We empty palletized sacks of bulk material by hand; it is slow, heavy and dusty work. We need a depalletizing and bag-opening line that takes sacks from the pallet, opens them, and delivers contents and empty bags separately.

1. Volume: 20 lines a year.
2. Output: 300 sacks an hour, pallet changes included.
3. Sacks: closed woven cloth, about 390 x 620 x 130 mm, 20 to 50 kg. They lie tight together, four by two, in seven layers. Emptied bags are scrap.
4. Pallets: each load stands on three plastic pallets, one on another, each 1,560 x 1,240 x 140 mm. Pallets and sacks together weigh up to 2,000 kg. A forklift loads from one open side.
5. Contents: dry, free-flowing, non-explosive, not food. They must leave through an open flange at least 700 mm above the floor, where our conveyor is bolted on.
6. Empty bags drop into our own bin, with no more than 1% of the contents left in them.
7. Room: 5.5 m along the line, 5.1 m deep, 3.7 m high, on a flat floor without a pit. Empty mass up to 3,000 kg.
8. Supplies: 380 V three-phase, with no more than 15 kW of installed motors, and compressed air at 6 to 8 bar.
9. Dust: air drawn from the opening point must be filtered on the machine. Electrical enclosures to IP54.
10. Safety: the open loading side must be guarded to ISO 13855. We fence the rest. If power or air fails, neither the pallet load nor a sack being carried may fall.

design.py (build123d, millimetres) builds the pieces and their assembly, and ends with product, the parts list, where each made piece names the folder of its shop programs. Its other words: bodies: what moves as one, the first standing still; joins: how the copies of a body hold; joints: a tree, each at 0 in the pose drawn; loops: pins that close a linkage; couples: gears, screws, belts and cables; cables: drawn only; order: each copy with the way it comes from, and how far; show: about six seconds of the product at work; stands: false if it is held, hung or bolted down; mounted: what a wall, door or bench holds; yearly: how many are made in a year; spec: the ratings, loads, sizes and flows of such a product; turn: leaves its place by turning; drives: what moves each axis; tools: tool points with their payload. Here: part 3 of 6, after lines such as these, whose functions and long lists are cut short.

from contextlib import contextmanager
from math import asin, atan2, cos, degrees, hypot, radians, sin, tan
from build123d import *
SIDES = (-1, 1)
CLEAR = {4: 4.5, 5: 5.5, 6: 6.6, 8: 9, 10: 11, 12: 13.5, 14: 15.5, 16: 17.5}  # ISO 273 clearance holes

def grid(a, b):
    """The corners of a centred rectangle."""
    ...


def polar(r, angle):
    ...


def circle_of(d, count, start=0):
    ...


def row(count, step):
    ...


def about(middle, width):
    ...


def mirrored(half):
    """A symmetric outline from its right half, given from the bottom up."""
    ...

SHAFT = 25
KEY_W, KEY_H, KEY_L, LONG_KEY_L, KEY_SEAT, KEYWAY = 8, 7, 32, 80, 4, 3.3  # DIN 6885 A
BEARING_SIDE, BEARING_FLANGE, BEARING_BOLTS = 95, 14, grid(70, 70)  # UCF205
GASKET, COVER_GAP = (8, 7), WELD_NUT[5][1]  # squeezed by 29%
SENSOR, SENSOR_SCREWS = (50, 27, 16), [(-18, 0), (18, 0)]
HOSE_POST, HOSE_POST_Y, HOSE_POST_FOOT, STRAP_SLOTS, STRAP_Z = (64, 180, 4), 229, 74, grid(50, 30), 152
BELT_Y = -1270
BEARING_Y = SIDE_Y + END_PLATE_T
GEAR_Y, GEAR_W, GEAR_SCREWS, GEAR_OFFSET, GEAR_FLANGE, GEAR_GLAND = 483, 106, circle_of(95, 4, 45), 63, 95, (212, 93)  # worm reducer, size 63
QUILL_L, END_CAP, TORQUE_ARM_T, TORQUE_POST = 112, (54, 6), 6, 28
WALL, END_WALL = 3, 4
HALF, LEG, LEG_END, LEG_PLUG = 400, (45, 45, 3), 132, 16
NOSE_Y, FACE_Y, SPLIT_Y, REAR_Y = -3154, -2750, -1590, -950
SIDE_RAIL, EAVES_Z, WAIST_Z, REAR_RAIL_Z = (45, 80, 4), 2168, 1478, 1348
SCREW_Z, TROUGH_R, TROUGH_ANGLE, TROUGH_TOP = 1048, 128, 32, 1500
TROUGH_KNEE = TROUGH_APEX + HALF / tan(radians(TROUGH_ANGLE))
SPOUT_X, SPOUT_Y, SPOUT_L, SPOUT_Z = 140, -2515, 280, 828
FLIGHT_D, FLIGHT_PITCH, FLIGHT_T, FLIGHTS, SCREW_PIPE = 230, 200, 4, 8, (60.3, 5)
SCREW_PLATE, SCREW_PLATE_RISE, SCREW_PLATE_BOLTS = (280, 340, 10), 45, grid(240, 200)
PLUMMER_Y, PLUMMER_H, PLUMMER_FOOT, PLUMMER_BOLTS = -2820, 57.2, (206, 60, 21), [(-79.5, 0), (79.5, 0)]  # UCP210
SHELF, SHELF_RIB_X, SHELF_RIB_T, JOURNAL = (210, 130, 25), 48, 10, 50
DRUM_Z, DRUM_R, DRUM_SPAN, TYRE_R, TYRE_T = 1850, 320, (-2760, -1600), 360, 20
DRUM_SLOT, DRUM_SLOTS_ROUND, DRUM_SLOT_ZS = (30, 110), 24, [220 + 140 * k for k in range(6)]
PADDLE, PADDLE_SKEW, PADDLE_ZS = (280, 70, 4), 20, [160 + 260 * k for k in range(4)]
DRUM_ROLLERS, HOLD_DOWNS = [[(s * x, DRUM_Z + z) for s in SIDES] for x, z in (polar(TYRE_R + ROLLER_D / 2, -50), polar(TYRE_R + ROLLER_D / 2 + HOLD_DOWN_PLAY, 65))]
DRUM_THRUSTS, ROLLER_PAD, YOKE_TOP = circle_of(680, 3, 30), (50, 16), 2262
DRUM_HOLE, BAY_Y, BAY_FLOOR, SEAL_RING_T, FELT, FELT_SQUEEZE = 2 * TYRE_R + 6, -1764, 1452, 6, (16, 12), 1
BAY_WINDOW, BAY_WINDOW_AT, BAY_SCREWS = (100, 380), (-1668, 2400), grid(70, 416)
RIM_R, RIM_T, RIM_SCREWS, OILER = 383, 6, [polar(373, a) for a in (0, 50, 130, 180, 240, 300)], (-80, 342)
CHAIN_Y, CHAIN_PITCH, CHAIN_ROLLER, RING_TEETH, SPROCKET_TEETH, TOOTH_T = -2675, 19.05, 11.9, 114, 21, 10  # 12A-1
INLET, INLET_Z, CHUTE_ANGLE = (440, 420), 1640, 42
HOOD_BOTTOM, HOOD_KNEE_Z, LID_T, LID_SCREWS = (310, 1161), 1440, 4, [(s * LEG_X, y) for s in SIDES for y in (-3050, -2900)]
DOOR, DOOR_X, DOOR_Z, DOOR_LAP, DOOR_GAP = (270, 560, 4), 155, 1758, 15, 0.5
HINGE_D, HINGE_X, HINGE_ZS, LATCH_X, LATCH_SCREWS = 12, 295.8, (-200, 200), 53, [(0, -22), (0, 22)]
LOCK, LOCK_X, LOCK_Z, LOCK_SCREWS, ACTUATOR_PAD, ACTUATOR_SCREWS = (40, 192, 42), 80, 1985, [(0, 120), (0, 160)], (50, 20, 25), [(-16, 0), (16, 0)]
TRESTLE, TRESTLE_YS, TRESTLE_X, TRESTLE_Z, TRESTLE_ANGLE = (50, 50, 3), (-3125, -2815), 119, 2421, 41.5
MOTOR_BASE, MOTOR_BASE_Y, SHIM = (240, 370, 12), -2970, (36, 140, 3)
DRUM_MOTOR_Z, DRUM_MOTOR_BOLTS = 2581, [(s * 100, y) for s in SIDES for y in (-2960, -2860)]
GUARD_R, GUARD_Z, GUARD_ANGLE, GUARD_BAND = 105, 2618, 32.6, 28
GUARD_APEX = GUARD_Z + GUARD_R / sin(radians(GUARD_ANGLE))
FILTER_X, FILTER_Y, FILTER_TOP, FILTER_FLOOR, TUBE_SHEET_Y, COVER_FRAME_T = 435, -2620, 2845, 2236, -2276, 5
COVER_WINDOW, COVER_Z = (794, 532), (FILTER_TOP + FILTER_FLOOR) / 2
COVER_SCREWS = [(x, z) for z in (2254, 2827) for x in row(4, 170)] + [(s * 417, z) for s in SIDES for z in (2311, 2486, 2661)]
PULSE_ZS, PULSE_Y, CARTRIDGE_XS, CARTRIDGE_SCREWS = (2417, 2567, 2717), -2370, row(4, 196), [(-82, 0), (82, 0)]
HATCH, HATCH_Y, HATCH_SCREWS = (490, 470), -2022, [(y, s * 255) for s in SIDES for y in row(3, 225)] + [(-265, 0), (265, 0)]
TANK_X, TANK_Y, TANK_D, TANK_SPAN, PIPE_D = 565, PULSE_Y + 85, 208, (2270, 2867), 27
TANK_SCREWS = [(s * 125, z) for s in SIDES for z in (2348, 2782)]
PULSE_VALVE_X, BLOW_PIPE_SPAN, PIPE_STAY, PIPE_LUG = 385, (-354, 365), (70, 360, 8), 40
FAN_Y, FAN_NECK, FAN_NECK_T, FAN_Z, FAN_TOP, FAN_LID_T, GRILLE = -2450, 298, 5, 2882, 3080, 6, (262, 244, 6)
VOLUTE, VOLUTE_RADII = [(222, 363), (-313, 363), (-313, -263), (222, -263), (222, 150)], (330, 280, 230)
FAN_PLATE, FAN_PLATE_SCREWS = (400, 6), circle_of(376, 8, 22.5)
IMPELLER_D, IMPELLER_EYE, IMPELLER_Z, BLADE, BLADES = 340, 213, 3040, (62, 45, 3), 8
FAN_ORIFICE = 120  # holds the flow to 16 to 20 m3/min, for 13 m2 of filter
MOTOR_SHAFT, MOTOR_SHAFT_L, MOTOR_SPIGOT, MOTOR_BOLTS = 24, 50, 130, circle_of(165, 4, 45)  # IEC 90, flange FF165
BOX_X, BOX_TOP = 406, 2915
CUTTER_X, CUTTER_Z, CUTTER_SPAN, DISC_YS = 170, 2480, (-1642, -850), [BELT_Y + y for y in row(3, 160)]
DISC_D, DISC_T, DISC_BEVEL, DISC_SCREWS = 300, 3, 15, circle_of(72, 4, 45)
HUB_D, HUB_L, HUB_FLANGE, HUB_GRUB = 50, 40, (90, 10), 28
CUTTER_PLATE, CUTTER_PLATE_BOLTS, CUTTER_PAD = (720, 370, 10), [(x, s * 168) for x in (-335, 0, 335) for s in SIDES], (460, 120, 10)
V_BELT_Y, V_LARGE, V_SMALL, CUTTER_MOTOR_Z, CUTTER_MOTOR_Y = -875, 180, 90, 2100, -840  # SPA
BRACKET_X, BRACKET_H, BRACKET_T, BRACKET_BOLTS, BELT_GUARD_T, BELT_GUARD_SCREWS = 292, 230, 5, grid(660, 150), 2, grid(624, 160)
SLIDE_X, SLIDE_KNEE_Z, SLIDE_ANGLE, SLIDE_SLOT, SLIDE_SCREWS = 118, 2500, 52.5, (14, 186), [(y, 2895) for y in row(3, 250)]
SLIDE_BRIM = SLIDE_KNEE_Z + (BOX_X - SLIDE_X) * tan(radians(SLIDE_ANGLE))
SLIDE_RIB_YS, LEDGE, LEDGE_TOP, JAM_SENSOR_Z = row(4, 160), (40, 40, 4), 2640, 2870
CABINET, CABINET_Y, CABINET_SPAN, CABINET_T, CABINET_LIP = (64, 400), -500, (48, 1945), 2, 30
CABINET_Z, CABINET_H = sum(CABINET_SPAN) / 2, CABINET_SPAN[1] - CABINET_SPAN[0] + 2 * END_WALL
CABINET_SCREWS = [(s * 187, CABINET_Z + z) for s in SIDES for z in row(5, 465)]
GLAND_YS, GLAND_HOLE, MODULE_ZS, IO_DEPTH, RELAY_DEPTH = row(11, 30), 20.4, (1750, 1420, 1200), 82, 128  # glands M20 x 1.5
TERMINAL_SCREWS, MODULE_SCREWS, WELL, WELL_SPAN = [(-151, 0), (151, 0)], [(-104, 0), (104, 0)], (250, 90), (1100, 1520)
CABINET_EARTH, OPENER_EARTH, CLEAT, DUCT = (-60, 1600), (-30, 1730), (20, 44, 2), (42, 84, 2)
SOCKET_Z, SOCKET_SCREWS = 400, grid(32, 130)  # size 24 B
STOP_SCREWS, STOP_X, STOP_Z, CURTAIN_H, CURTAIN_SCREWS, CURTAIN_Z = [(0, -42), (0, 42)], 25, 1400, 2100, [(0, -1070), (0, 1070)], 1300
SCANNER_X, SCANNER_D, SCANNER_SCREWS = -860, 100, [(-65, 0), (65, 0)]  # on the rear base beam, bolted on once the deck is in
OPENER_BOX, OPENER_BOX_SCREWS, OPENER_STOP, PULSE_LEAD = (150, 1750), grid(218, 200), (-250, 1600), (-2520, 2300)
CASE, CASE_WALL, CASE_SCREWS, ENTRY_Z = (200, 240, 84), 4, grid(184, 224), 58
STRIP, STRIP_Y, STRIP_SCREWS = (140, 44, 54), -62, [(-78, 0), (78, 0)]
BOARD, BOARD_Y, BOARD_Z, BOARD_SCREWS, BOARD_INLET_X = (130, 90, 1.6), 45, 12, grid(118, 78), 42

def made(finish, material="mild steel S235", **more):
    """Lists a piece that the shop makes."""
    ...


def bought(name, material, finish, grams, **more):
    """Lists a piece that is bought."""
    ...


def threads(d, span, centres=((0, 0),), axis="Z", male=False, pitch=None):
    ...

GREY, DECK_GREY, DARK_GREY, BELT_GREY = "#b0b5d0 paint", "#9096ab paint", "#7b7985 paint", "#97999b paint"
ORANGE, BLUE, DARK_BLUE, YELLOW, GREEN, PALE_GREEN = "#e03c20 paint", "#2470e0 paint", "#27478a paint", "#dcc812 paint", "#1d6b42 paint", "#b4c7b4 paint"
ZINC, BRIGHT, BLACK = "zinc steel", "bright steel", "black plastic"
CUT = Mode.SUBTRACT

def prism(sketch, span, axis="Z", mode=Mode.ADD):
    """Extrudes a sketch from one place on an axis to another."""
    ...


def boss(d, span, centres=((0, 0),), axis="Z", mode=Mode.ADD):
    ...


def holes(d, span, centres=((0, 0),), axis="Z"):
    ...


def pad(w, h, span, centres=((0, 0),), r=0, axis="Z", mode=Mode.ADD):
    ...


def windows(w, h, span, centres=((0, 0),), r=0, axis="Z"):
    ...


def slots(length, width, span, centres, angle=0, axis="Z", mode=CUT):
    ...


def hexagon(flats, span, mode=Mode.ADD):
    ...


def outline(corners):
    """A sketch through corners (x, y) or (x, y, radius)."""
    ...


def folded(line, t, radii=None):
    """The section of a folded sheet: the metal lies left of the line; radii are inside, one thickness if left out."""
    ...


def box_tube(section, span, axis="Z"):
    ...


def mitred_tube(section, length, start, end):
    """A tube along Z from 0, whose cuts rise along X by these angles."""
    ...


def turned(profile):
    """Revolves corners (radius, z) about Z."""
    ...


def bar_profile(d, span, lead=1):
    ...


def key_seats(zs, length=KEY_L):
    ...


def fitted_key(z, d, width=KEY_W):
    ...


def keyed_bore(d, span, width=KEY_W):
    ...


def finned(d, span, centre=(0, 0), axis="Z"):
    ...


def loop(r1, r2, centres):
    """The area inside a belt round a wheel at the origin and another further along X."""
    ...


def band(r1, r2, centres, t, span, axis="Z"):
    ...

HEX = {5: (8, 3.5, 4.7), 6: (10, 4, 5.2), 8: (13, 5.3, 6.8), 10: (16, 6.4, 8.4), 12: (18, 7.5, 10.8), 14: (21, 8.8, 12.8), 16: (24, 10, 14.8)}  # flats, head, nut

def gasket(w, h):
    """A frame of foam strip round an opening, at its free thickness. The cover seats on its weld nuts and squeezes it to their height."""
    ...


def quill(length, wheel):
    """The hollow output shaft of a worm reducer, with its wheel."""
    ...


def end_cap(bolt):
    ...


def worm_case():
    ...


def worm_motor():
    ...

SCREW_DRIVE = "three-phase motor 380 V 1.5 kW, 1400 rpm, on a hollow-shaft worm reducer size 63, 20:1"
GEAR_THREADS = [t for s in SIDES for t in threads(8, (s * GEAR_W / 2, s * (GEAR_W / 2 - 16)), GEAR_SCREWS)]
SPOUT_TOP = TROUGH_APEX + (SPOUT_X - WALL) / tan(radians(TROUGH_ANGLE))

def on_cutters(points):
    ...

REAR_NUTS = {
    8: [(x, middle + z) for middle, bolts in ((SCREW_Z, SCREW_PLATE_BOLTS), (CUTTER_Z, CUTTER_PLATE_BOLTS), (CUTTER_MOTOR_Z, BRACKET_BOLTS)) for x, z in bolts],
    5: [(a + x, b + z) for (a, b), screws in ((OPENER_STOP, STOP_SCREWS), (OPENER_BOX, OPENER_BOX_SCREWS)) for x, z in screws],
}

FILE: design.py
@made(BLUE)
def make_rear_wall():
    through = (0, END_WALL)
    with BuildPart() as wall:
        prism(outline(mirrored([(SPOUT_X, SCREW_Z - TROUGH_R), (SPOUT_X, SPOUT_TOP), (HALF, TROUGH_KNEE), (HALF, EAVES_Z), (BOX_X + WALL, EAVES_Z), (BOX_X + WALL, BOX_TOP)])), through)
        holes(FLIGHT_D + 6, through, [(0, SCREW_Z)])
        holes(DISC_D + 8, through, on_cutters([(0, CUTTER_Z)]))
        holes(4, through, [(x, JAM_SENSOR_Z) for x, _ in SENSOR_SCREWS])
        for d, points in REAR_NUTS.items():
            holes(CLEAR[d], through, points)
    return wall.part


@made(BLUE)
def make_cutter_box_side():
    with BuildPart() as side:
        pad(REAR_Y - SPLIT_Y, BOX_TOP - EAVES_Z, (0, WALL), [(0, (BOX_TOP + EAVES_Z) / 2)])
        holes(CLEAR[6] + 0.9, (0, WALL), SLIDE_SCREWS)
    return side.part


@made(BLUE)
def make_cutter_pad():
    through = (0, CUTTER_PAD[2])
    with BuildPart() as plate:
        pad(*CUTTER_PAD[:2], through, r=8)
        holes(SHAFT + 3, through, on_cutters([(0, 0)]))
        holes(10, through, on_cutters(BEARING_BOLTS))
    return plate.part


@made(BLUE)
def make_roller_pad():
    with BuildPart() as disc:
        boss(ROLLER_PAD[0], (0, ROLLER_PAD[1]))
        holes(16, (0, ROLLER_PAD[1]))
    return disc.part


@made(BLUE)
def make_roller_yoke():  # its rollers hold the drum down against the chain's pull
    through = (0, ROLLER_PAD[1])
    with BuildPart() as yoke:
        prism(outline(mirrored([((GUARD_APEX - z) * tan(radians(GUARD_ANGLE)) - 20, z) for z in (EAVES_Z, YOKE_TOP)])), through)
        holes(DRUM_HOLE, through, [(0, DRUM_Z)])
        holes(16, through, HOLD_DOWNS)
    return yoke.part


@made(BLUE)
def make_chute():
    x = INLET[0] / 2
    with BuildPart() as chute:
        prism(folded([(-x, 100), (-x, 0), (x, 0), (x, 100)], WALL), (-12, (REAR_Y - SPLIT_Y + END_WALL) / cos(radians(CHUTE_ANGLE))), "Y")
    return chute.part


# ---------------------------------------------------------------- Opener: discharge screw
SHELF_Y = FACE_Y - END_WALL - SHELF[1] / 2


@made(BLUE)
def make_bearing_shelf():
    with BuildPart() as shelf:
        pad(*SHELF[:2], (0, SHELF[2]))
        holes(16, (0, SHELF[2]), [(x, PLUMMER_Y - SHELF_Y) for x, _ in PLUMMER_BOLTS])
    return shelf.part


@made(BLUE)
def make_shelf_rib():
    with BuildPart() as rib:
        prism(outline([(END_WALL, 0), (END_WALL, -47), (0, -47), (0, -145), (18, -145), (SHELF[1], -15), (SHELF[1], 0)]), about(0, SHELF_RIB_T))
    return rib.part


PLUMMER = "pillow block bearing P210, shaft 50, with closed end cover"


@bought(PLUMMER, "cast iron", "#7c7872 paint", 3600)
def make_pillow_block_housing():
    with BuildPart() as housing:
        turned([(0, -20), (56, -20), (56, 34, 10), (0, 34)])
        pad(*PLUMMER_FOOT[:2], (-PLUMMER_H, PLUMMER_FOOT[2] - PLUMMER_H), r=6, axis="Y")
        holes(64.1, (-20, 28))
        holes(80.1, about(0, 14.1))
        holes(20, (-PLUMMER_H, PLUMMER_FOOT[2] - PLUMMER_H), PLUMMER_BOLTS, "Y")
    return housing.part


@bought(PLUMMER, "bearing steel 100Cr6", BRIGHT, 520, threads=threads(6, (32, JOURNAL / 2), [(0, -27)], "Y"))
def make_pillow_block_inner_ring():
    with BuildPart() as ring:
        boss(64, (-33, 19))
        boss(80, about(0, 14))  # balls and cage
        holes(JOURNAL, (-33, 19))
        holes(6, (0, 32), [(0, -27)], "Y")
    return ring.part


def v_ring(shaft):
    """Stretched onto the shaft; the lip is drawn 1 into the wall that it presses on."""
    with BuildPart() as seal:
        turned([(shaft / 2 + r, z) for r, z in ((-0.75, 3), (4, -1), (7, -1), (5, 7), (-0.75, 7))])
    return seal.part


@bought("V-ring shaft seal 50, NBR", "rubber NBR", "black rubber", 10)
def make_screw_seal():
    return v_ring(JOURNAL)


@bought("V-ring shaft seal 25, NBR", "rubber NBR", "black rubber", 4)
def make_shaft_seal():
    return v_ring(SHAFT)


PIPE_SPAN, STUB_IN, STUB_SHOULDER, STUB_FILLET = (FACE_Y + 15, REAR_Y - 15), 50, 7, 4
SCREW_GEAR_Y = REAR_Y + END_WALL + SCREW_PLATE[2] + GEAR_Y - BEARING_Y
DRIVE_STUB_KEY = SCREW_GEAR_Y - PIPE_SPAN[1]
DRIVE_STUB_L, END_STUB_L = DRIVE_STUB_KEY + QUILL_L / 2, PIPE_SPAN[0] - PLUMMER_Y + 22


@made(BRIGHT)
def make_screw_pipe():
    d, wall = SCREW_PIPE
    with BuildPart() as pipe:
        boss(d, (0, PIPE_SPAN[1] - PIPE_SPAN[0]))
        holes(d - 2 * wall, (0, PIPE_SPAN[1] - PIPE_SPAN[0]))
    return pipe.part


@bought("sectional screw flight 230 x 60, pitch 200, 4 thick, right hand", "mild steel S235", BRIGHT, 1400)
def make_screw_flight():
    inner, outer = SCREW_PIPE[0] / 2 + 0.1, FLIGHT_D / 2
    with BuildPart() as flight:
        with BuildLine():
            Helix(FLIGHT_PITCH, FLIGHT_PITCH - 0.5, (inner + outer) / 2)
        with BuildSketch(Plane.XZ):
            with Locations(((inner + outer) / 2, 0)):
                Rectangle(outer - inner, FLIGHT_T)
        sweep(is_frenet=True)
    return flight.part


@made(BRIGHT, "structural steel S355")
def make_screw_drive_stub():
    with BuildPart() as stub:
        turned([*bar_profile(JOURNAL, (-2 * STUB_IN, STUB_SHOULDER))[:-1], (SHAFT / 2, STUB_SHOULDER, STUB_FILLET), *bar_profile(SHAFT, (0, DRIVE_STUB_L))[3:]])
        key_seats([DRIVE_STUB_KEY], LONG_KEY_L)
        holes(10, (DRIVE_STUB_L - 25, DRIVE_STUB_L))
    return stub.part


@made(BRIGHT, "structural steel S355")
def make_screw_end_stub():
    with BuildPart() as stub:
        turned(bar_profile(JOURNAL, (-STUB_IN, END_STUB_L)))
    return stub.part


@made(BLUE)
def make_screw_end_plate():
    through = (0, SCREW_PLATE[2])
    with BuildPart() as plate:
        pad(SCREW_PLATE[1], SCREW_PLATE[0], through, [(SCREW_PLATE_RISE, 0)], 10)
        holes(SHAFT + 3, through)
        holes(10, through, BEARING_BOLTS)
        holes(CLEAR[8] + 0.5, through, [p[::-1] for p in SCREW_PLATE_BOLTS])
    return plate.part


@bought(SCREW_DRIVE, "aluminium", BLUE, 4400, threads=GEAR_THREADS)
def make_screw_reducer():
    return worm_case()


@bought(SCREW_DRIVE, "aluminium", BLUE, 14500)
def make_screw_motor():
    return worm_motor()


@bought(SCREW_DRIVE, "steel C45", BRIGHT, 1800)
def make_screw_reducer_output():
    return quill(QUILL_L, 90)


# ---------------------------------------------------------------- Opener: screen drum
DRUM_L = DRUM_SPAN[1] - DRUM_SPAN[0]


@made(BLUE)
def make_drum_shell():
    with BuildPart() as shell:
        boss(2 * DRUM_R, (0, DRUM_L))
        holes(2 * (DRUM_R - WALL), (0, DRUM_L))
        with Locations(*[(0, 0, z) for z in DRUM_SLOT_ZS]):
            with PolarLocations(DRUM_R, DRUM_SLOTS_ROUND, 180 / DRUM_SLOTS_ROUND):
                Box(4 * WALL, *DRUM_SLOT, mode=CUT)
    return shell.part


@made(BLUE)
def make_drum_tyre():
    with BuildPart() as tyre:
        boss(2 * TYRE_R, (0, TYRE_T))
        holes(2 * DRUM_R + 0.4, (0, TYRE_T))
    return tyre.part


@made(BLUE)
def make_drum_seal_ring():  # its rim runs in the felt
    with BuildPart() as ring:
        boss(2 * TYRE_R, about(0, SEAL_RING_T))
        holes(2 * DRUM_R + 0.4, about(0, SEAL_RING_T))
    return ring.part


def felt_ring(r, t):
    with BuildPart() as ring:
        boss(2 * (r + FELT[0]), (0, t))
        holes(2 * r, (0, t))
    return ring.part


@bought("wool felt sealing strip 16 x 12, 2310 long", "felt", "white paint", 130)
def make_bay_felt():
    return felt_ring(TYRE_R - FELT_SQUEEZE, FELT[1])


@bought("wool felt sealing strip 16 x 7, 2000 long", "felt", "white paint", 65)
def make_inlet_felt():  # the drum's rear edge runs on it
    return felt_ring(DRUM_R - (WALL + FELT[0]) / 2, SPLIT_Y - END_WALL - DRUM_SPAN[1] + FELT_SQUEEZE)


@made(BLUE)
def make_drum_paddle():
    length, high, t = PADDLE
    sag = (length / 2 * sin(radians(PADDLE_SKEW)) + t / 2) ** 2 / (2 * (DRUM_R - WALL)) + 0.1
    with BuildPart() as paddle:
        with BuildSketch():
            with BuildLine():
                Polyline((-length / 2, -sag), (-length / 2, -high), (length / 2, -high), (length / 2, -sag))
                ThreePointArc((length / 2, -sag), (0, -0.1), (-length / 2, -sag))
            make_face()
        extrude(amount=t / 2, both=True)
    return paddle.part


def pitch_radius(teeth):
    return CHAIN_PITCH / 2 / sin(radians(180 / teeth))


def chain_wheel(teeth, flank):
    r, seat = pitch_radius(teeth), CHAIN_ROLLER / 2 + 0.15
    root = r - seat / sin(radians(flank))
    wide = (r + 8 - root) * tan(radians(flank))
    gap = outline([(root, 0, seat), (r + 8, -wide), (r + 8, wide)])
    with BuildSketch() as wheel:
        Circle(r + 6.5)
        with PolarLocations(0, teeth):
            add(gap, mode=CUT)
    prism(wheel.sketch, about(0, TOOTH_T))


@made(BRIGHT, "structural steel S355")
def make_drum_chain_wheel():
    with BuildPart() as ring:
        chain_wheel(RING_TEETH, 16)
        holes(2 * DRUM_R + 0.4, about(0, TOOTH_T))
    return ring.part


@bought("sprocket 12A-1, 21 teeth, hardened, bore 28, keyway", "steel C45", "blackened steel", 1700, threads=threads(6, (35, 14), [(0, 20)], "Y"))
def make_drum_sprocket():
    with BuildPart() as sprocket:
        chain_wheel(SPROCKET_TEETH, 22)
        boss(70, (0, 30))
        keyed_bore(28, (-TOOTH_T, 30))
        holes(6, (0, 35), [(0, 20)], "Y")
    return sprocket.part


@bought("roller chain 12A-1, simplex, 150 pitches", "alloy steel 42CrMo4", "blackened steel", 4300)
def make_drum_chain():
    large, small, centres = pitch_radius(RING_TEETH), pitch_radius(SPROCKET_TEETH), DRUM_MOTOR_Z - DRUM_Z
    leaves = 90 - degrees(asin((large - small) / centres))
    on_ring = [p for p in circle_of(2 * large, RING_TEETH) if p[0] < polar(large, leaves)[0]]
    on_sprocket = [(centres + x, y) for x, y in circle_of(2 * small, SPROCKET_TEETH) if x > polar(small, leaves)[0]]
    (x1, y1), (x2, y2) = polar(large, leaves), polar(small, leaves)
    between = [(x1 + (centres + x2 - x1) * k / 35, s * (y1 + (y2 - y1) * k / 35)) for k in range(6, 33) for s in SIDES]
    with BuildPart() as chain:
        boss(CHAIN_ROLLER, about(0, 13), on_ring + on_sprocket + between)
        for s in SIDES:
            band(large - 8, small - 8, centres, 16, (s * 6.3, s * 11))  # link plates
    return chain.part


DRUM_DRIVE = "three-phase motor 380 V 1.5 kW, 1420 rpm, with foot-mounted cycloidal reducer 11:1"

DRUM_MOTOR_FOOT = TRESTLE_Z + TRESTLE[1] / 2 + MOTOR_BASE[2] + SHIM[2] - DRUM_MOTOR_Z


@bought(DRUM_DRIVE, "cast iron", BLUE, 42000)
def make_drum_gearmotor():
    bolts = [(x, CHAIN_Y - y) for x, y in DRUM_MOTOR_BOLTS]
    with BuildPart() as case:
        turned([(0, 40), (50, 40), (72, 76), (72, 305), (105, 312), (105, 360), (70, 366), (70, 500), (88, 500), (88, 560, 18), (0, 560)])
        finned(174, (375, 500))
        pad(230, 140, (DRUM_MOTOR_FOOT, DRUM_MOTOR_FOOT + 20), [(0, 235)], 8, "Y")
        prism(outline(mirrored([(84, DRUM_MOTOR_FOOT + 20), (60, -20)])), (175, 295))
        pad(60, 76, (395, 480), [(99, 0)], 6)  # terminal box
        holes(28.1, (40, 120))
        holes(60.1, (119.95, 260.05))
        holes(CLEAR[12], (DRUM_MOTOR_FOOT, DRUM_MOTOR_FOOT + 20), bolts, "Y")
    return case.part


@bought(DRUM_DRIVE, "steel C45", BRIGHT, 3700)
def make_drum_gearmotor_output():
    with BuildPart() as shaft:
        turned(bar_profile(28, (-10, 130)))
        boss(60, (120, 260))
        slots(KEY_L, KEY_W, (0, 14 + KEY_H - KEY_SEAT), [(0, 12)], 90, "Y", Mode.ADD)
    return shaft.part


@made("#2a5cb4 paint")
def make_drum_rim_cover():
    with BuildPart() as ring:
        boss(2 * RIM_R, (0, RIM_T))
        holes(2 * DRUM_R + 6, (0, RIM_T))
        holes(CLEAR[6] + 0.4, (0, RIM_T), RIM_SCREWS)
        holes(10, (0, RIM_T), DRUM_THRUSTS)
        holes(8, (0, RIM_T), [OILER])
    return ring.part


@bought("elbow wick oiler M8 with spring lid", "brass", "brass", 22, threads=threads(8, (0, -RIM_T), male=True))
def make_oiler():  # its wick, which lies on the front tyre, is not drawn
    with BuildPart() as oiler:
        boss(8, (-RIM_T, 14))
        hexagon(12, (0, 5))
        boss(12, (-12, 14), [(0, 16)], "Y")
    return oiler.part


# ---------------------------------------------------------------- Opener: bag hood and trestle
HOOD_X = HALF - 1
HOOD_BACK = FACE_Y - END_WALL - RIM_T - 1
LOCK_LEAD = (365, NOSE_Y + 200)


@made(BLUE)
def make_hood_lid():
    with BuildPart() as lid:
        pad(2 * (HALF + LEG[0]), HOOD_BACK - NOSE_Y, (0, LID_T), [(0, (HOOD_BACK + NOSE_Y) / 2)], 3)
        holes(CLEAR[8] + 1.5, (0, LID_T), LID_SCREWS)
        holes(GLAND_HOLE, (0, LID_T), [LOCK_LEAD])
    return lid.part


@made(BLUE)
def make_hood_header():
    with BuildPart() as rail:
        box_tube(SIDE_RAIL, (WALL - HOOD_X, HOOD_X - WALL), "X")
        holes(5, (0, SIDE_RAIL[0]), [(s * LOCK_X, LOCK_Z + z - EAVES_Z + SIDE_RAIL[1] / 2) for s in SIDES for _, z in LOCK_SCREWS], "Y")
    return rail.part


@made(BLUE)
def make_hood_side():  # open below: the bin or compactor that takes the empty bags and closes it stands on site
    with BuildPart() as side:
        prism(folded([HOOD_BOTTOM, (HOOD_X, HOOD_KNEE_Z), (HOOD_X, EAVES_Z)], WALL), about(0, FACE_Y - END_WALL - NOSE_Y), "Y")
    return side.part


@made(BLUE)
def make_hood_front():
    with BuildPart() as front:
        prism(outline(mirrored([HOOD_BOTTOM, (HOOD_X, HOOD_KNEE_Z), (HOOD_X, EAVES_Z - SIDE_RAIL[1] + 10)])), (0, WALL))
        windows(DOOR[0] - 2 * DOOR_LAP, DOOR[1] - 2 * DOOR_LAP, (0, WALL), [(s * DOOR_X, DOOR_Z) for s in SIDES], 8)
    return front.part


@made(BLUE)
def make_door():
    with BuildPart() as door:
        pad(*DOOR[:2], (0, DOOR[2]), r=5)
        holes(15, (0, DOOR[2]), [(LATCH_X - DOOR_X, 0)])
        holes(4, (0, DOOR[2]), [(LATCH_X - DOOR_X, y) for _, y in LATCH_SCREWS])
    return door.part


HINGE, LATCH = "weld-on lift-off hinge, barrel 12 x 60, pin 7", "quarter-turn latch with plate 20 x 60, square key and friction spring"
LATCH_GRIP = DOOR[2] + DOOR_GAP + WALL


@bought(HINGE, "mild steel S235", BLUE, 32)
def make_hinge_lower_half():
    with BuildPart() as half:
        turned([(0, -30), (HINGE_D / 2, -30, 4), (HINGE_D / 2, 0), (3.5, 0), (3.5, 20), (0, 20)])
    return half.part


@bought(HINGE, "mild steel S235", BLUE, 19)
def make_hinge_upper_half():
    with BuildPart() as half:
        turned([(3.55, 0), (HINGE_D / 2, 0), (HINGE_D / 2, 30, 4), (0, 30), (0, 22), (3.55, 22)])
    return half.part


@bought(LATCH, "zinc", "#b5a99a paint", 50)
def make_latch_housing():
    with BuildPart() as housing:
        pad(20, 60, (0, 8), r=3)
        holes(12.1, (0, 8))
        holes(16.1, (1.95, 6.05))
        holes(CLEAR[4], (0, 8), LATCH_SCREWS)
    return housing.part


@bought(LATCH, "zinc", "chrome", 14, threads=threads(5, (-LATCH_GRIP - 2, 3)))
def make_latch_spindle():
    with BuildPart() as spindle:
        boss(12, (-LATCH_GRIP, 8))
        boss(16, (2, 6))
        pad(8, 8, (-LATCH_GRIP - 2, 14))
        holes(5, (-LATCH_GRIP - 2, 3))
    return spindle.part


@bought("latch tongue 32 with square hole 8", "mild steel S235", ZINC, 16)
def make_latch_tongue():
    with BuildPart() as tongue:
        slots(42, 18, (-3, 0), [(-12, 0)], mode=Mode.ADD)
        windows(8.1, 8.1, (-3, 0))
    return tongue.part


@bought("guard-locking safety switch 24 V, locked by spring, released by solenoid, 1300 N, two NC contacts, IP67", "PA6-GF30", "red plastic", 480)
def make_door_lock():  # holds its door shut until the drum stands still
    w, h, depth = LOCK
    with BuildPart() as switch:
        pad(w, h, (0, depth), [(0, h / 2 - 18)], 3)
        windows(w - 6, 8, (0, 28))  # funnel
        holes(CLEAR[5], (0, depth), LOCK_SCREWS)
        holes(10, (8, depth), LOCK_SCREWS)
    return switch.part


@bought("radius actuator for a guard-locking safety switch", "stainless steel", "stainless steel", 45)
def make_lock_actuator():
    with BuildPart() as key:
        pad(*ACTUATOR_PAD[:2], (0, 4), r=3)
        pad(14, 4, (0, 46))
        holes(CLEAR[5], (0, 4), ACTUATOR_SCREWS)
    return key.part


@made(BLUE)
def make_actuator_pad():
    with BuildPart() as block:
        pad(*ACTUATOR_PAD[:2], (0, ACTUATOR_PAD[2]))
        holes(5, (0, ACTUATOR_PAD[2]), ACTUATOR_SCREWS)
    return block.part


TRESTLE_LEG_L = (TRESTLE_Z - EAVES_Z - LID_T) / sin(radians(TRESTLE_ANGLE))


@made(BLUE)
def make_trestle_leg():
    with BuildPart() as leg:
        mitred_tube(TRESTLE, TRESTLE_LEG_L, TRESTLE_ANGLE - 90, TRESTLE_ANGLE / 2)
    return leg.part


@made(BLUE)
def make_trestle_bar():
    with BuildPart() as bar:
        mitred_tube(TRESTLE, 2 * TRESTLE_X, -TRESTLE_ANGLE / 2, TRESTLE_ANGLE / 2)
    return bar.part


@made(BLUE)
def make_motor_base():
    with BuildPart() as base:
        pad(*MOTOR_BASE[:2], (0, MOTOR_BASE[2]), r=6)
        holes(12, (0, MOTOR_BASE[2]), [(x, y - MOTOR_BASE_Y) for x, y in DRUM_MOTOR_BOLTS])
    return base.part


SHIM_Y = (DRUM_MOTOR_BOLTS[0][1] + DRUM_MOTOR_BOLTS[1][1]) / 2


@made(ZINC)
def make_motor_shim():  # packed under the gearmotor's feet to tension the chain
    with BuildPart() as shim:
        pad(*SHIM[:2], (0, SHIM[2]), r=4)
        slots(SHIM[0], CLEAR[12], (0, SHIM[2]), [((CLEAR[12] - SHIM[0]) / 2, y - SHIM_Y) for _, y in DRUM_MOTOR_BOLTS[:2]])
    return shim.part


# ---------------------------------------------------------------- Opener: cutters
CUTTER_KEYS = [y - CUTTER_SPAN[0] + HUB_L / 2 - DISC_T / 2 for y in DISC_YS] + [V_BELT_Y + 5 - CUTTER_SPAN[0]]
CUTTER_L = CUTTER_SPAN[1] - CUTTER_SPAN[0]


@made(BRIGHT, "steel C45")
def make_cutter_shaft():
    with BuildPart() as shaft:
        turned(bar_profile(SHAFT, (0, CUTTER_L)))
        key_seats(CUTTER_KEYS)
    return shaft.part


def hub_bore(d, length=HUB_L):
    return [(d / 2 + 0.5, length), (d / 2, length - 0.5), (d / 2, 0.5), (d / 2 + 0.5, 0)]


DISC_HUB = [(HUB_D / 2 - 0.5, 0), (HUB_D / 2, 0.5), (HUB_D / 2, DISC_T), (HUB_FLANGE[0] / 2, DISC_T), (HUB_FLANGE[0] / 2, DISC_T + HUB_FLANGE[1]),
            (HUB_D / 2, DISC_T + HUB_FLANGE[1]), (HUB_D / 2, HUB_L - 1), (HUB_D / 2 - 1, HUB_L)]


@made("blackened steel", "steel C45")
def make_disc_hub():
    with BuildPart() as hub:
        turned(DISC_HUB + hub_bore(SHAFT))
        keyed_bore(SHAFT, (0, HUB_L))
        holes(6, (0, HUB_L), DISC_SCREWS)
        holes(6, (0, HUB_D), [(0, HUB_GRUB)], "Y")
    return hub.part


DISC_EDGE = [(DISC_D / 2, 0.3), (DISC_D / 2 - (DISC_T - 0.3) / tan(radians(DISC_BEVEL)), DISC_T)]


@made("ground steel", "tool steel O1")
def make_cutter_disc():
    with BuildPart() as disc:
        turned([(HUB_D / 2 + 0.15, 0), (DISC_D / 2, 0), *DISC_EDGE, (HUB_D / 2 + 0.15, DISC_T)])
        holes(CLEAR[6], (0, DISC_T), DISC_SCREWS)
    return disc.part


@made(BLUE)
def make_cutter_end_plate():
    through = (0, CUTTER_PLATE[2])
    with BuildPart() as plate:
        pad(*CUTTER_PLATE[:2], through, r=12)
        holes(SHAFT + 3, through, on_cutters([(0, 0)]))
        holes(10, through, on_cutters(BEARING_BOLTS))
        holes(CLEAR[8] + 0.5, through, CUTTER_PLATE_BOLTS)
        holes(6, through, BELT_GUARD_SCREWS)
    return plate.part


SLIDE_LINE = [(SLIDE_X, CUTTER_Z - DISC_D / 2), (SLIDE_X, SLIDE_KNEE_Z), (BOX_X, SLIDE_BRIM), (BOX_X, BOX_TOP)]


@made("stainless steel", "stainless steel 304")
def make_cutting_slide():  # the discs stand 94 out of its slope, and draw the sack down
    width, reach = SLIDE_SLOT
    with BuildPart() as slide:
        prism(folded(SLIDE_LINE, WALL), about(0, REAR_Y - SPLIT_Y - 10), "Y")
        below = Pos(SLIDE_LINE[1]) * Rot(0, 0, SLIDE_ANGLE - 90) * outline(mirrored([(DISC_D, -DISC_D), (DISC_D, reach)]))
        for y in DISC_YS:
            prism(below, about(y - BELT_Y, width), "Y", CUT)
        holes(CLEAR[6], (BOX_X - WALL, BOX_X), SLIDE_SCREWS, "X")
    return slide.part


@made("stainless steel", "stainless steel 304")
def make_slide_rib():
    (x, low), knee, ledge = SLIDE_LINE[0], Vector(SLIDE_LINE[1]), BOX_X - LEDGE[0]
    top = tuple(knee + polar(450, SLIDE_ANGLE))[:2]
    with BuildPart() as rib:
        prism(outline([(x, low + 10), (x + 10, low + 10), (x + 32, knee.Y - 40), (x + 32, knee.Y, 10), (ledge, LEDGE_TOP - 30), (ledge, LEDGE_TOP),
                       (top[0], LEDGE_TOP), top, (x, knee.Y, WALL)]), about(0, END_WALL))
    return rib.part


@made(BLUE)
def make_slide_ledge():
    with BuildPart() as tube:
        box_tube(LEDGE, (SPLIT_Y, REAR_Y), "Y")
    return tube.part


MOTOR_SHOULDER, MOTOR_END_THREAD = 30, (-MOTOR_SHAFT_L, 19 - MOTOR_SHAFT_L)  # centre hole DIN 332 DS M8


def flange_motor():
    with BuildPart() as motor:
        turned([(0, -3.5), (MOTOR_SPIGOT / 2, -3.5), (MOTOR_SPIGOT / 2, 0), (100, 0), (100, 12), (55, 12), (55, 40), (70, 40), (70, 190), (83, 190), (83, 259, 10), (0, 259)])
        finned(165, (40, 190))
        pad(50, 84, (67, 151), [(88, 0)], 6)  # terminal box
        boss(16, (-88, 0), [(0, 115)], "Y")  # boss for the lifting eye
        holes(MOTOR_SPIGOT - 20, (-3.5, 0))
        holes(MOTOR_SHOULDER + 0.1, (0, 201))
        holes(82, (49.95, 170.05))
        holes(12, (0, 12), MOTOR_BOLTS)
    return motor.part


def motor_rotor():
    with BuildPart() as rotor:
        turned(bar_profile(MOTOR_SHAFT, (-MOTOR_SHAFT_L, 200)))
        boss(MOTOR_SHOULDER, (0, 200))
        boss(81, (50, 170))
        fitted_key(-29, MOTOR_SHAFT)
        holes(8, MOTOR_END_THREAD)
    return rotor.part


CUTTER_MOTOR, FAN_MOTOR = "IEC induction motor 90L, flange FF165, 1.5 kW, 1420 rpm, 380 V", "IEC induction motor 90S, flange FF165, 1.5 kW, 2850 rpm, 380 V"


@bought(CUTTER_MOTOR, "aluminium", BLUE, 10500)
def make_cutter_motor():
    return flange_motor()


@bought(CUTTER_MOTOR, "steel C45", BRIGHT, 4500, threads=threads(8, MOTOR_END_THREAD))
def make_cutter_motor_rotor():
    return motor_rotor()


def hat(half, foot, depth, t):
    """A hat section over (x, z), whose feet stand on z = 0."""
    return folded([(foot, t), (half, t), (half, depth), (-half, depth), (-half, t), (-foot, t)], t)


BRACKET_DEPTH = CUTTER_MOTOR_Y - REAR_Y - END_WALL
BELT_GUARD_DEPTH, BELT_GUARD_SPAN = BRACKET_DEPTH - CUTTER_PLATE[2], (-260, 120)


@made(BLUE)
def make_motor_bracket():
    face = (BRACKET_DEPTH - BRACKET_T, BRACKET_DEPTH)
    with BuildPart() as bracket:
        prism(hat(BRACKET_X, 352, BRACKET_DEPTH, BRACKET_T), about(0, BRACKET_H), "Y")
        holes(MOTOR_SPIGOT + 0.4, face, on_cutters([(0, 0)]))
        holes(CLEAR[10], face, on_cutters(MOTOR_BOLTS))
        slots(36, CLEAR[8], (0, BRACKET_T), BRACKET_BOLTS, 90)  # slides down to tension the belts
    return bracket.part


@made(YELLOW)
def make_belt_guard():
    with BuildPart() as guard:
        prism(hat(BRACKET_X, 326, BELT_GUARD_DEPTH, BELT_GUARD_T), BELT_GUARD_SPAN, "Y")
        holes(CLEAR[6] + 0.9, (0, BELT_GUARD_T), BELT_GUARD_SCREWS)
    return guard.part


@made(YELLOW)
def make_belt_guard_lid():
    with BuildPart() as lid:
        pad(2 * BRACKET_X, BELT_GUARD_DEPTH, (0, BELT_GUARD_T), r=4)
    return lid.part


@made(BLUE, folder="belt_guard_lid")
def make_motor_bracket_floor():
    return make_belt_guard_lid()


V_GROOVE = [(-7, 3.5), (3, 6.5)]  # depth from the datum circle and half width, section SPA


def v_pulley(d, bore):
    (low, narrow), (high, wide) = V_GROOVE
    r = d / 2
    with BuildPart() as pulley:
        turned([(0, -10), (r + high, -10), (r + high, -wide), (r + low, -narrow), (r + low - 3, -narrow),
                (r + low - 3, narrow), (r + low, narrow), (r + high, wide), (r + high, 10), (25, 10), (25, 25), (0, 25)])
        keyed_bore(bore, (-10, 25))
        holes(6, (0, 25), [(0, 18)], "Y")
    return pulley.part


@bought("V-belt pulley SPA 180, one groove, bore 25, keyway", "cast iron", "blackened steel", 2400, threads=threads(6, (25, 12.5), [(0, 18)], "Y"))
def make_cutter_pulley():
    return v_pulley(V_LARGE, SHAFT)


@bought("V-belt pulley SPA 90, one groove, bore 24, keyway", "cast iron", "blackened steel", 850, threads=threads(6, (25, 12), [(0, 18)], "Y"))
def make_motor_pulley():
    return v_pulley(V_SMALL, MOTOR_SHAFT)


@bought("V-belt SPA 1190", "rubber", "black rubber", 140, flexible=True)
def make_cutter_belt():
    path = loop(V_SMALL / 2, V_LARGE / 2, CUTTER_Z - CUTTER_MOTOR_Z).wire()
    section = [(-V_SMALL / 2 - depth, z) for z, depth in mirrored([p[::-1] for p in V_GROOVE])]
    with BuildPart() as belt:
        sweep(Plane.XZ * outline(section), path)
    return belt.part


# ---------------------------------------------------------------- Opener: filter and fan
FILTER_SPAN = (FILTER_Y + COVER_FRAME_T, SPLIT_Y)
CARTRIDGE_SEATS = [(x, z) for x in CARTRIDGE_XS for z in PULSE_ZS]
CARTRIDGE_NUTS = [(x + dx, z) for x, z in CARTRIDGE_SEATS for dx, _ in CARTRIDGE_SCREWS]


def filter_wall():
    pad(FILTER_SPAN[1] - FILTER_SPAN[0], FILTER_TOP - WALL - EAVES_Z, (0, WALL), [(sum(FILTER_SPAN) / 2, (FILTER_TOP - WALL + EAVES_Z) / 2)])
    windows(*BAY_WINDOW, (0, WALL), [BAY_WINDOW_AT], 10)
    holes(CLEAR[5], (0, WALL), [(BAY_WINDOW_AT[0] + y, BAY_WINDOW_AT[1] + z) for y, z in BAY_SCREWS])


@made(BLUE)
def make_filter_side():
    with BuildPart() as side:
        filter_wall()
        windows(*HATCH, (0, WALL), [(HATCH_Y, PULSE_ZS[1])], 15)
        holes(CLEAR[5], (0, WALL), [(HATCH_Y + y, PULSE_ZS[1] + z) for y, z in HATCH_SCREWS])
    return side.part


@made(BLUE)
def make_filter_tank_side():
    with BuildPart() as side:
        filter_wall()
        holes(PIPE_D + 1, (0, WALL), [(PULSE_Y, z) for z in PULSE_ZS])
        holes(CLEAR[6], (0, WALL), [(TANK_Y + y, z) for y, z in TANK_SCREWS])
        holes(GLAND_HOLE, (0, WALL), [PULSE_LEAD])
    return side.part


@made(BLUE)
def make_tube_sheet():
    through = (TUBE_SHEET_Y - END_WALL, TUBE_SHEET_Y)
    with BuildPart() as sheet:
        prism(folded([(FILTER_SPAN[0], FILTER_FLOOR), (TUBE_SHEET_Y, FILTER_FLOOR), (TUBE_SHEET_Y, FILTER_TOP - WALL)], END_WALL), about(0, 2 * (FILTER_X - WALL)), "X")
        holes(84, through, CARTRIDGE_SEATS, "Y")
        holes(CLEAR[6], through, CARTRIDGE_NUTS, "Y")
    return sheet.part


@made(BLUE)
def make_filter_roof():
    span = (FILTER_SPAN[0], SPLIT_Y - END_WALL)
    with BuildPart() as roof:
        pad(2 * FILTER_X, span[1] - span[0], (0, WALL), [(0, sum(span) / 2)])
        holes(FAN_ORIFICE, (0, WALL), [(0, FAN_Y)])
    return roof.part


@made(BLUE)
def make_filter_hatch():
    with BuildPart() as hatch:
        pad(HATCH[0] + 66, HATCH[1] + 66, (0, WALL), r=15)
        holes(CLEAR[5] + 1, (0, WALL), HATCH_SCREWS)
    return hatch.part


FOAM = "EPDM foam"


@bought("self-adhesive EPDM foam strip 8 x 7, 1960 long", FOAM, "black rubber", 20)
def make_hatch_gasket():
    return gasket(*HATCH)


@bought("self-adhesive EPDM foam strip 8 x 7, 2700 long", FOAM, "black rubber", 27)
def make_filter_cover_gasket():
    return gasket(*COVER_WINDOW)


def filter_face(t, notch, screw):
    pad(2 * FILTER_X, FILTER_TOP - EAVES_Z, (0, t), [(0, (FILTER_TOP + EAVES_Z) / 2)])
    holes(2 * notch, (0, t), [(0, DRUM_Z)])
    holes(screw, (0, t), COVER_SCREWS)


@made(BLUE)
def make_cover_frame():
    with BuildPart() as frame:
        filter_face(COVER_FRAME_T, DRUM_HOLE / 2, CLEAR[5])
        windows(*COVER_WINDOW, (0, COVER_FRAME_T), [(0, COVER_Z)], 10)
    return frame.part


@made(BLUE)
def make_filter_cover():
    with BuildPart() as cover:
        filter_face(WALL, DRUM_R + 8, CLEAR[5] + 1)
    return cover.part


@bought("filter cartridge 130 x 470, 60 pleats 20 deep, 1.1 m2 of antistatic polyester, with gasket", "PP", "white plastic", 1300)
def make_filter_cartridge():
    with BuildPart() as cartridge:
        slots(190, 134, (0, 6), [(0, 0)], mode=Mode.ADD)
        prism(outline([polar(65 - 14 * (k % 2), 10 * k) for k in range(36)]), (6, 464))
        boss(132, (464, 470))
        holes(84, (0, 464))
        holes(CLEAR[6] + 0.4, (0, 6), CARTRIDGE_SCREWS)
    return cartridge.part


STUB_END = PULSE_VALVE_X + 25 - TANK_X
TANK_PORTS = [(PULSE_Y - TANK_Y, z) for z in PULSE_ZS]


@bought("air receiver 16 l, 10 bar, with three 3/4 inch outlets, brackets and drain", "mild steel S235", "#155fd4 paint", 14000,
        threads=threads(PIPE_D, (STUB_END + 15, STUB_END), TANK_PORTS, "X", True, 1.814))
def make_air_tank():
    (low, high), r, wall = TANK_SPAN, TANK_D / 2, FILTER_X - TANK_X
    with BuildPart() as tank:
        turned([(0, low), (r, low, 70), (r, high, 70), (0, high)])
        boss(16, (low - 100, low))  # drain
        boss(PIPE_D, (STUB_END, -30), TANK_PORTS, "X")
        for z in sorted({z for _, z in TANK_SCREWS}):
            pad(280, 24, (wall, wall + 6), [(0, z)], axis="X")
            pad(130, 8, (wall, -60), [(0, z)], axis="X")
        holes(CLEAR[6] + 0.4, (wall, wall + 6), TANK_SCREWS, "X")
        holes(18, (-r, 14 - r), [(0, z) for z in PULSE_ZS], "Y")  # sockets for gauge, relief valve and a plug, which are not drawn
    return tank.part


@bought("pulse-jet diaphragm valve 3/4 inch, 24 V DC, with compression outlet", "aluminium", "aluminium", 650, threads=threads(PIPE_D, (40, 22), pitch=1.814))
def make_pulse_valve():
    with BuildPart() as valve:
        hexagon(40, (-40, 40))
        boss(70, (10, 40), axis="X")
        pad(34, 34, (40, 85), r=4, axis="X")  # coil
        holes(PIPE_D, (22, 40))
        holes(PIPE_D, (-40, -20))
        holes(20, (-40, 40))
    return valve.part


@made(ZINC)
def make_blow_pipe():
    with BuildPart() as pipe:
        boss(PIPE_D, BLOW_PIPE_SPAN, axis="X")
        holes(PIPE_D - 2 * WALL, BLOW_PIPE_SPAN, axis="X")
        holes(9, (0, PIPE_D), [(x, 0) for x in CARTRIDGE_XS], "Y")  # nozzles
    return pipe.part


@made(ZINC)
def make_blow_pipe_cap():  # its lug is bolted to the stay, against the thrust of pulse and jets
    with BuildPart() as cap:
        prism(loop(PIPE_D / 2 + 3, 12, PIPE_LUG), (0, PIPE_STAY[2]))
        holes(8, (0, PIPE_STAY[2]), [(PIPE_LUG, 0)])
    return cap.part


@made(BLUE)
def make_blow_pipe_stay():
    w, h, t = PIPE_STAY
    with BuildPart() as stay:
        pad(w, h, (0, t), [(TUBE_SHEET_Y - END_WALL - w / 2, PULSE_ZS[1])])
        holes(CLEAR[8] + 1, (0, t), [(PULSE_Y + PIPE_LUG, z) for z in PULSE_ZS])
    return stay.part


@made(BLUE)
def make_fan_neck():
    with BuildPart() as neck:
        boss(FAN_NECK, (0, FAN_Z - FILTER_TOP))
        holes(FAN_NECK - 2 * FAN_NECK_T, (0, FAN_Z - FILTER_TOP))
    return neck.part


def volute_plate(t):
    prism(outline([VOLUTE[0], *[(x, y, r + WALL) for (x, y), r in zip(VOLUTE[1:], VOLUTE_RADII)]]), (0, t))


@made(BLUE)
def make_fan_floor():
    with BuildPart() as floor:
        volute_plate(WALL)
        holes(IMPELLER_EYE, (0, WALL))
    return floor.part


@made(BLUE)
def make_fan_inlet_ring():  # reaches to 3 under the impeller's eye
    span = (0, IMPELLER_Z - BLADE[1] - FAN_Z - 3 * WALL)
    with BuildPart() as ring:
        boss(IMPELLER_EYE + 2 * WALL, span)
        holes(IMPELLER_EYE, span)
    return ring.part


@made(BLUE)
def make_fan_scroll():
    with BuildPart() as scroll:
        prism(folded(VOLUTE, WALL, VOLUTE_RADII), (0, FAN_TOP - FAN_LID_T - FAN_Z - WALL))
    return scroll.part


@made(BLUE)
def make_fan_lid():
    with BuildPart() as lid:
        volute_plate(FAN_LID_T)
        holes(IMPELLER_D + 10, (0, FAN_LID_T))
        holes(6, (0, FAN_LID_T), FAN_PLATE_SCREWS)
    return lid.part


@made(BLUE)
def make_fan_outlet_grille():
    with BuildPart() as flange:
        pad(*GRILLE[:2], (0, GRILLE[2]), r=6)
        windows(10, 186, (0, GRILLE[2]), [(x, 0) for x in row(13, 16)], 3)
        holes(CLEAR[8], (0, GRILLE[2]), grid(236, 218))  # for an exhaust duct
    return flange.part


@made(BLUE)
def make_fan_motor_plate():
    through = (0, FAN_PLATE[1])
    with BuildPart() as plate:
        boss(FAN_PLATE[0], through)
        holes(MOTOR_SPIGOT + 0.4, through)
        holes(CLEAR[10], through, MOTOR_BOLTS)
        holes(CLEAR[6] + 0.4, through, FAN_PLATE_SCREWS)
    return plate.part


@bought(FAN_MOTOR, "aluminium", BLUE, 9500)
def make_fan_motor():
    return flange_motor()


@bought(FAN_MOTOR, "steel C45", BRIGHT, 4000, threads=threads(8, MOTOR_END_THREAD))
def make_fan_motor_rotor():
    return motor_rotor()


IMPELLER_HUB_L = MOTOR_SHAFT_L + 1
IMPELLER_HUB = bar_profile(HUB_D, (0, IMPELLER_HUB_L))[1:-1]


@made(DARK_GREY)
def make_impeller_hub():
    with BuildPart() as hub:
        turned(IMPELLER_HUB + hub_bore(MOTOR_SHAFT, IMPELLER_HUB_L))
        keyed_bore(MOTOR_SHAFT, (0, IMPELLER_HUB_L))
        holes(6, (0, HUB_D), [(0, HUB_GRUB)], "Y")
    return hub.part


@made("blackened steel")
def make_impeller_cap():  # clamps the hub against the shaft's shoulder
    return end_cap(8)


@made(DARK_GREY)
def make_impeller_disc():
    with BuildPart() as disc:
        boss(IMPELLER_D, (0, END_WALL))
        holes(HUB_D + 0.2, (0, END_WALL))
    return disc.part


@made(DARK_GREY)
def make_impeller_vane():
    with BuildPart() as vane:
        pad(*BLADE[:2], about(0, BLADE[2]))
    return vane.part


@made(DARK_GREY)
def make_impeller_shroud():
    with BuildPart() as ring:
        boss(IMPELLER_D, (0, WALL))
        holes(IMPELLER_EYE, (0, WALL))
    return ring.part


# ---------------------------------------------------------------- Electrics
@made("#9aa5bd paint")
def make_cabinet_body():
    depth, half = CABINET[0], CABINET[1] / 2
    with BuildPart() as body:
        prism(folded([(CABINET_LIP - half, depth), (-half, depth), (-half, 0), (half, 0), (half, depth), (half - CABINET_LIP, depth)], CABINET_T), CABINET_SPAN, "Y")
        holes(CLEAR[5], (depth - CABINET_T, depth), CABINET_SCREWS)
        holes(CLEAR[5], (0, CABINET_T), [(x, MODULE_ZS[0]) for x, _ in TERMINAL_SCREWS])
        windows(WELL[0] - 10, WELL_SPAN[1] - WELL_SPAN[0] - 10, (0, CABINET_T), [(0, sum(WELL_SPAN) / 2)], 5)
        windows(112, 34, (-half, CABINET_T - half), [(SOCKET_Z, depth / 2)], 3, "X")
        holes(CLEAR[4], (-half, CABINET_T - half), [(SOCKET_Z + y, depth / 2 + z) for z, y in SOCKET_SCREWS], "X")
    return body.part


WELL_NUTS = [(x, z) for x, _ in MODULE_SCREWS for z in MODULE_ZS[1:]]


@made("#9aa5bd paint")
def make_cabinet_well():  # reaches in behind the post, and makes the cabinet 157 deep for relays and I/O station
    half, depth = WELL[0] / 2, WELL[1]
    with BuildPart() as well:
        prism(folded([(-half, 0), (-half, -depth), (half, -depth), (half, 0)], CABINET_T), WELL_SPAN, "Y")
        holes(CLEAR[5], (-depth, CABINET_T - depth), WELL_NUTS)
    return well.part


@made("#9aa5bd paint")
def make_well_end():
    with BuildPart() as end:
        pad(*WELL, (0, CABINET_T))
    return end.part


@made("#9aa5bd paint")
def make_cabinet_floor():
    with BuildPart() as floor:
        pad(*CABINET, (0, END_WALL), r=4)
    return floor.part


@made("#9aa5bd paint")
def make_gland_plate():
    with BuildPart() as plate:
        add(make_cabinet_floor())
        holes(GLAND_HOLE, (0, END_WALL), [(0, y) for y in GLAND_YS])
    return plate.part


@made("#9aa5bd paint")
def make_cabinet_cover():
    with BuildPart() as cover:
        pad(CABINET[1], CABINET_H, (0, WALL), [(0, CABINET_Z)], 4)
        holes(CLEAR[5] + 1, (0, WALL), CABINET_SCREWS)
    return cover.part


@bought("self-adhesive EPDM foam strip 8 x 7, 4480 long", FOAM, "black rubber", 38)
def make_cabinet_gasket():
    return gasket(CABINET[1] - 2 * CABINET_LIP, CABINET_H - 2 * GASKET[0])


@bought("weld-on earth stud M6 x 16 with two nuts, serrated washer and ring terminal", "mild steel S235", BRIGHT, 12)
def make_earth_stud():
    with BuildPart() as stud:
        boss(6, (0, 16))
        for span in ((0, 5), (8, 13)):
            hexagon(HEX[6][0], span)
        boss(14, (5, 8))
    return stud.part


@made(GREY)
def make_cable_cleat():  # open on one side, so that cables go in with their plugs on
    depth, high, t = CLEAT
    with BuildPart() as cleat:
        prism(folded([(-22, 0), (0, 0), (0, depth), (high, depth)], t), about(0, 25), "Y")
    return cleat.part


@made(GREY)
def make_cable_duct():
    w, h, t = DUCT
    with BuildPart() as duct:
        prism(folded([(0, 0), (w, 0), (w, h)], t), about(0, 1660), "X")
    return duct.part


@made(PALE_GREEN)
def make_hose_post():  # two straps hold the head's hoses and leads to it, so that their bight hangs clear of sack and hooks
    width, high, t = HOSE_POST
    with BuildPart() as post:
        prism(folded([(-HOSE_POST_FOOT, 0), (0, 0), (0, high)], t), about(0, width), "X")
        slots(10, t, (-t, 0), [(x, STRAP_Z + z) for x, z in STRAP_SLOTS], 90, "Y")
    return post.part


@bought("lock nut M20 x 1.5 for a cable gland", "PA6", "grey plastic", 2, threads=threads(20, (0, 6), pitch=1.5))
def make_gland_nut():
    with BuildPart() as nut:
        hexagon(26, (0, 6))
        holes(20, (0, 6))
    return nut.part


@bought("cable gland M20 x 1.5", "PA6", "grey plastic", 12, threads=threads(20, (0, -10), male=True, pitch=1.5))
def make_cable_gland():  # its sealing insert has a hole for each cable
    with BuildPart() as gland:
        boss(20, (-10, 0))
        hexagon(24, (0, 5))
        turned([(0, 5), (11.5, 5), (11.5, 20, 3), (0, 20)])
        holes(14.2, (-8, 20))
    return gland.part


def rail_module(count, width, height, depth, screws=MODULE_SCREWS):
    """Units side by side on a length of 35 mm top-hat rail."""
    with BuildPart() as module:
        pad(2 * screws[1][0] + 18, 35, (0, 7))
        pad(width - 0.6, height, (7, depth), [(x, 0) for x in row(count, width)])
        holes(CLEAR[5], (0, 7), screws)
    return module.part


@bought("terminal blocks 4 mm2, 32 A, with earth terminals, on top-hat rail", "PA6", "grey plastic", 900)
def make_terminal_rail():
    return rail_module(14, 20, 60, 50, TERMINAL_SCREWS)


@bought("remote I/O station 24 V: bus coupler, 32 inputs, 16 outputs 2 A, on top-hat rail", "PC", "#3a3f45 plastic", 800)
def make_io_station():
    return rail_module(4, 45, 100, IO_DEPTH)


@bought("two-channel safety relays 24 V with delayed contacts, guard-lock timer and fuse terminals, on top-hat rail", "PC", "yellow plastic", 1300)
def make_safety_relay():
    return rail_module(4, 45, 100, RELAY_DEPTH)


@bought("heavy-duty keyed socket, size 24 B, modular, 500 V 40 A", "aluminium", DARK_GREY, 450)
def make_base_connector():
    with BuildPart() as socket:
        pad(44, 142, (0, 8), r=5)
        pad(42, 118, (0, 29), r=5)
        windows(34, 108, (12, 29), r=3)
        holes(CLEAR[4], (0, 8), SOCKET_SCREWS)
    return socket.part


@bought("emergency stop button in a box with fixing lugs, 40 mm head, two NC contacts", "PC", "yellow plastic", 160)
def make_emergency_stop_box():
    with BuildPart() as box:
        pad(68, 68, (0, 53), r=6)
        pad(24, 98, (0, 8), r=5)
        holes(CLEAR[5], (0, 8), STOP_SCREWS)
    return box.part


@bought("emergency stop button in a box with fixing lugs, 40 mm head, two NC contacts", "PC", "red plastic", 30)
def make_emergency_stop_button():
    with BuildPart() as button:
        turned([(0, 53), (14, 53), (14, 70), (20, 70), (20, 84, 8), (0, 84)])
    return button.part


@bought("safety light curtain bar, type 4, 30 mm resolution, 2100 high, 24 V", "aluminium", YELLOW, 2200)
def make_light_curtain():  # guards the loading side; the fence round the rest of the line and its belts stands on site
    with BuildPart() as bar:
        pad(30, CURTAIN_H + 10, (0, 36), r=3)
        pad(24, CURTAIN_H + 60, (0, 8), r=5)
        holes(CLEAR[5], (0, 8), CURTAIN_SCREWS)
    return bar.part


@bought("safety laser scanner on a foot, type 3, 270 degrees, 50 mm resolution, range 3 m, 24 V, IP65", "aluminium", YELLOW, 1000)
def make_laser_scanner():  # sees anyone who stands between the curtain and the deck
    with BuildPart() as scanner:
        pad(150, 44, (0, 8), r=5)
        boss(SCANNER_D, (8, 70))
        boss(84, (70, 92))  # window
        boss(SCANNER_D, (92, 116))
        holes(CLEAR[5], (0, 8), SCANNER_SCREWS)
    return scanner.part


@bought("reset button in a box with fixing lugs, one NO contact", "PC", "#2470e0 plastic", 120)
def make_reset_button():
    with BuildPart() as button:
        pad(40, 68, (0, 45), r=5)
        pad(24, 98, (0, 8), r=5)
        boss(28, (45, 56))
        holes(CLEAR[5], (0, 8), STOP_SCREWS)
    return button.part


@bought("air filter regulator G3/8 with dump valve and pressure switch, 6 to 8 bar", "aluminium", "aluminium", 900)
def make_air_service_unit():
    with BuildPart() as unit:
        pad(40, 100, (0, 8), r=5)
        boss(42, (8, 90))
        pad(48, 60, (90, 135), r=5)
        boss(36, (135, 175))
        holes(CLEAR[4], (0, 8), STOP_SCREWS)
    return unit.part


ENCLOSURE = "die-cast terminal box 200 x 240 x 90 with lid, cable glands and earth stud, IP65"
CASE_POSTS = [(x, BOARD_Y + y) for x, y in BOARD_SCREWS] + [(x, STRIP_Y) for x, _ in STRIP_SCREWS]
TERMINAL_Z = BOARD_Z + 7

@bought(ENCLOSURE, "aluminium", "grey paint", 1500, threads=threads(4, (BOARD_Z, 1), CASE_POSTS) + threads(4, (CASE[2], CASE[2] - 12), CASE_SCREWS))
def make_opener_terminal_box():
    w, h, depth = CASE
    entries = (("Y", -h / 2, [(-50, ENTRY_Z), (60, ENTRY_Z)]), ("Y", h / 2, [(-20, ENTRY_Z), (60, ENTRY_Z)]), ("X", w / 2, [(STRIP_Y, ENTRY_Z - 30), (STRIP_Y, ENTRY_Z)]),
               ("X", -w / 2, [(STRIP_Y - 14, ENTRY_Z), (STRIP_Y + 14, ENTRY_Z), (STRIP_Y, ENTRY_Z - 30), (BOARD_Y, TERMINAL_Z)]))
    with BuildPart() as box:
        pad(w, h, (0, depth), r=8)
        pad(18, 24, (0, 8), OPENER_BOX_SCREWS, 3)
        windows(w - 2 * CASE_WALL, h - 2 * CASE_WALL, (CASE_WALL, depth), r=4)
        boss(12, (0, depth), CASE_SCREWS)
        boss(9, (0, BOARD_Z), CASE_POSTS)
        for axis, wall, places in entries:
            boss(24, (wall, 1.14 * wall), places, axis)
            holes(15, about(wall, 40), places, axis)
        holes(4, (1, BOARD_Z), CASE_POSTS)
        holes(4, (depth - 12, depth), CASE_SCREWS)
        holes(CLEAR[5], (0, 8), OPENER_BOX_SCREWS)
    return box.part


@bought(ENCLOSURE, "aluminium", "grey paint", 560)
def make_opener_terminal_lid():
    with BuildPart() as lid:
        pad(*CASE[:2], (0, CASE_WALL), r=8)
        holes(CLEAR[4], (0, CASE_WALL), CASE_SCREWS)
    return lid.part


@bought("terminal strip 2.5 mm2, 24 A, 42 ways in two tiers, with earth terminals", "PA6", "grey plastic", 350)
def make_terminal_strip():
    with BuildPart() as strip:
        pad(STRIP[0] + 28, 35, (0, CASE_WALL))
        pad(19.4, STRIP[1], (0, STRIP[2]), [(x, 0) for x in row(7, 20)])
        holes(CLEAR[4], (0, CASE_WALL), STRIP_SCREWS)
    return strip.part


@made("green plastic", "FR4")
def make_pulse_timer_board():
    with BuildPart() as board:
        pad(*BOARD[:2], (0, BOARD[2]))
        holes(4.3, (0, BOARD[2]), BOARD_SCREWS)
    return board.part


# ---------------------------------------------------------------- Erection: where each copy goes, in order
PLACES, BODIES, JOINS, ORDER = {}, {"frame": []}, [], []
BENCH = [ORDER]
OVER, ROUND = Rot(180, 0, 0), Rot(0, 0, 180)
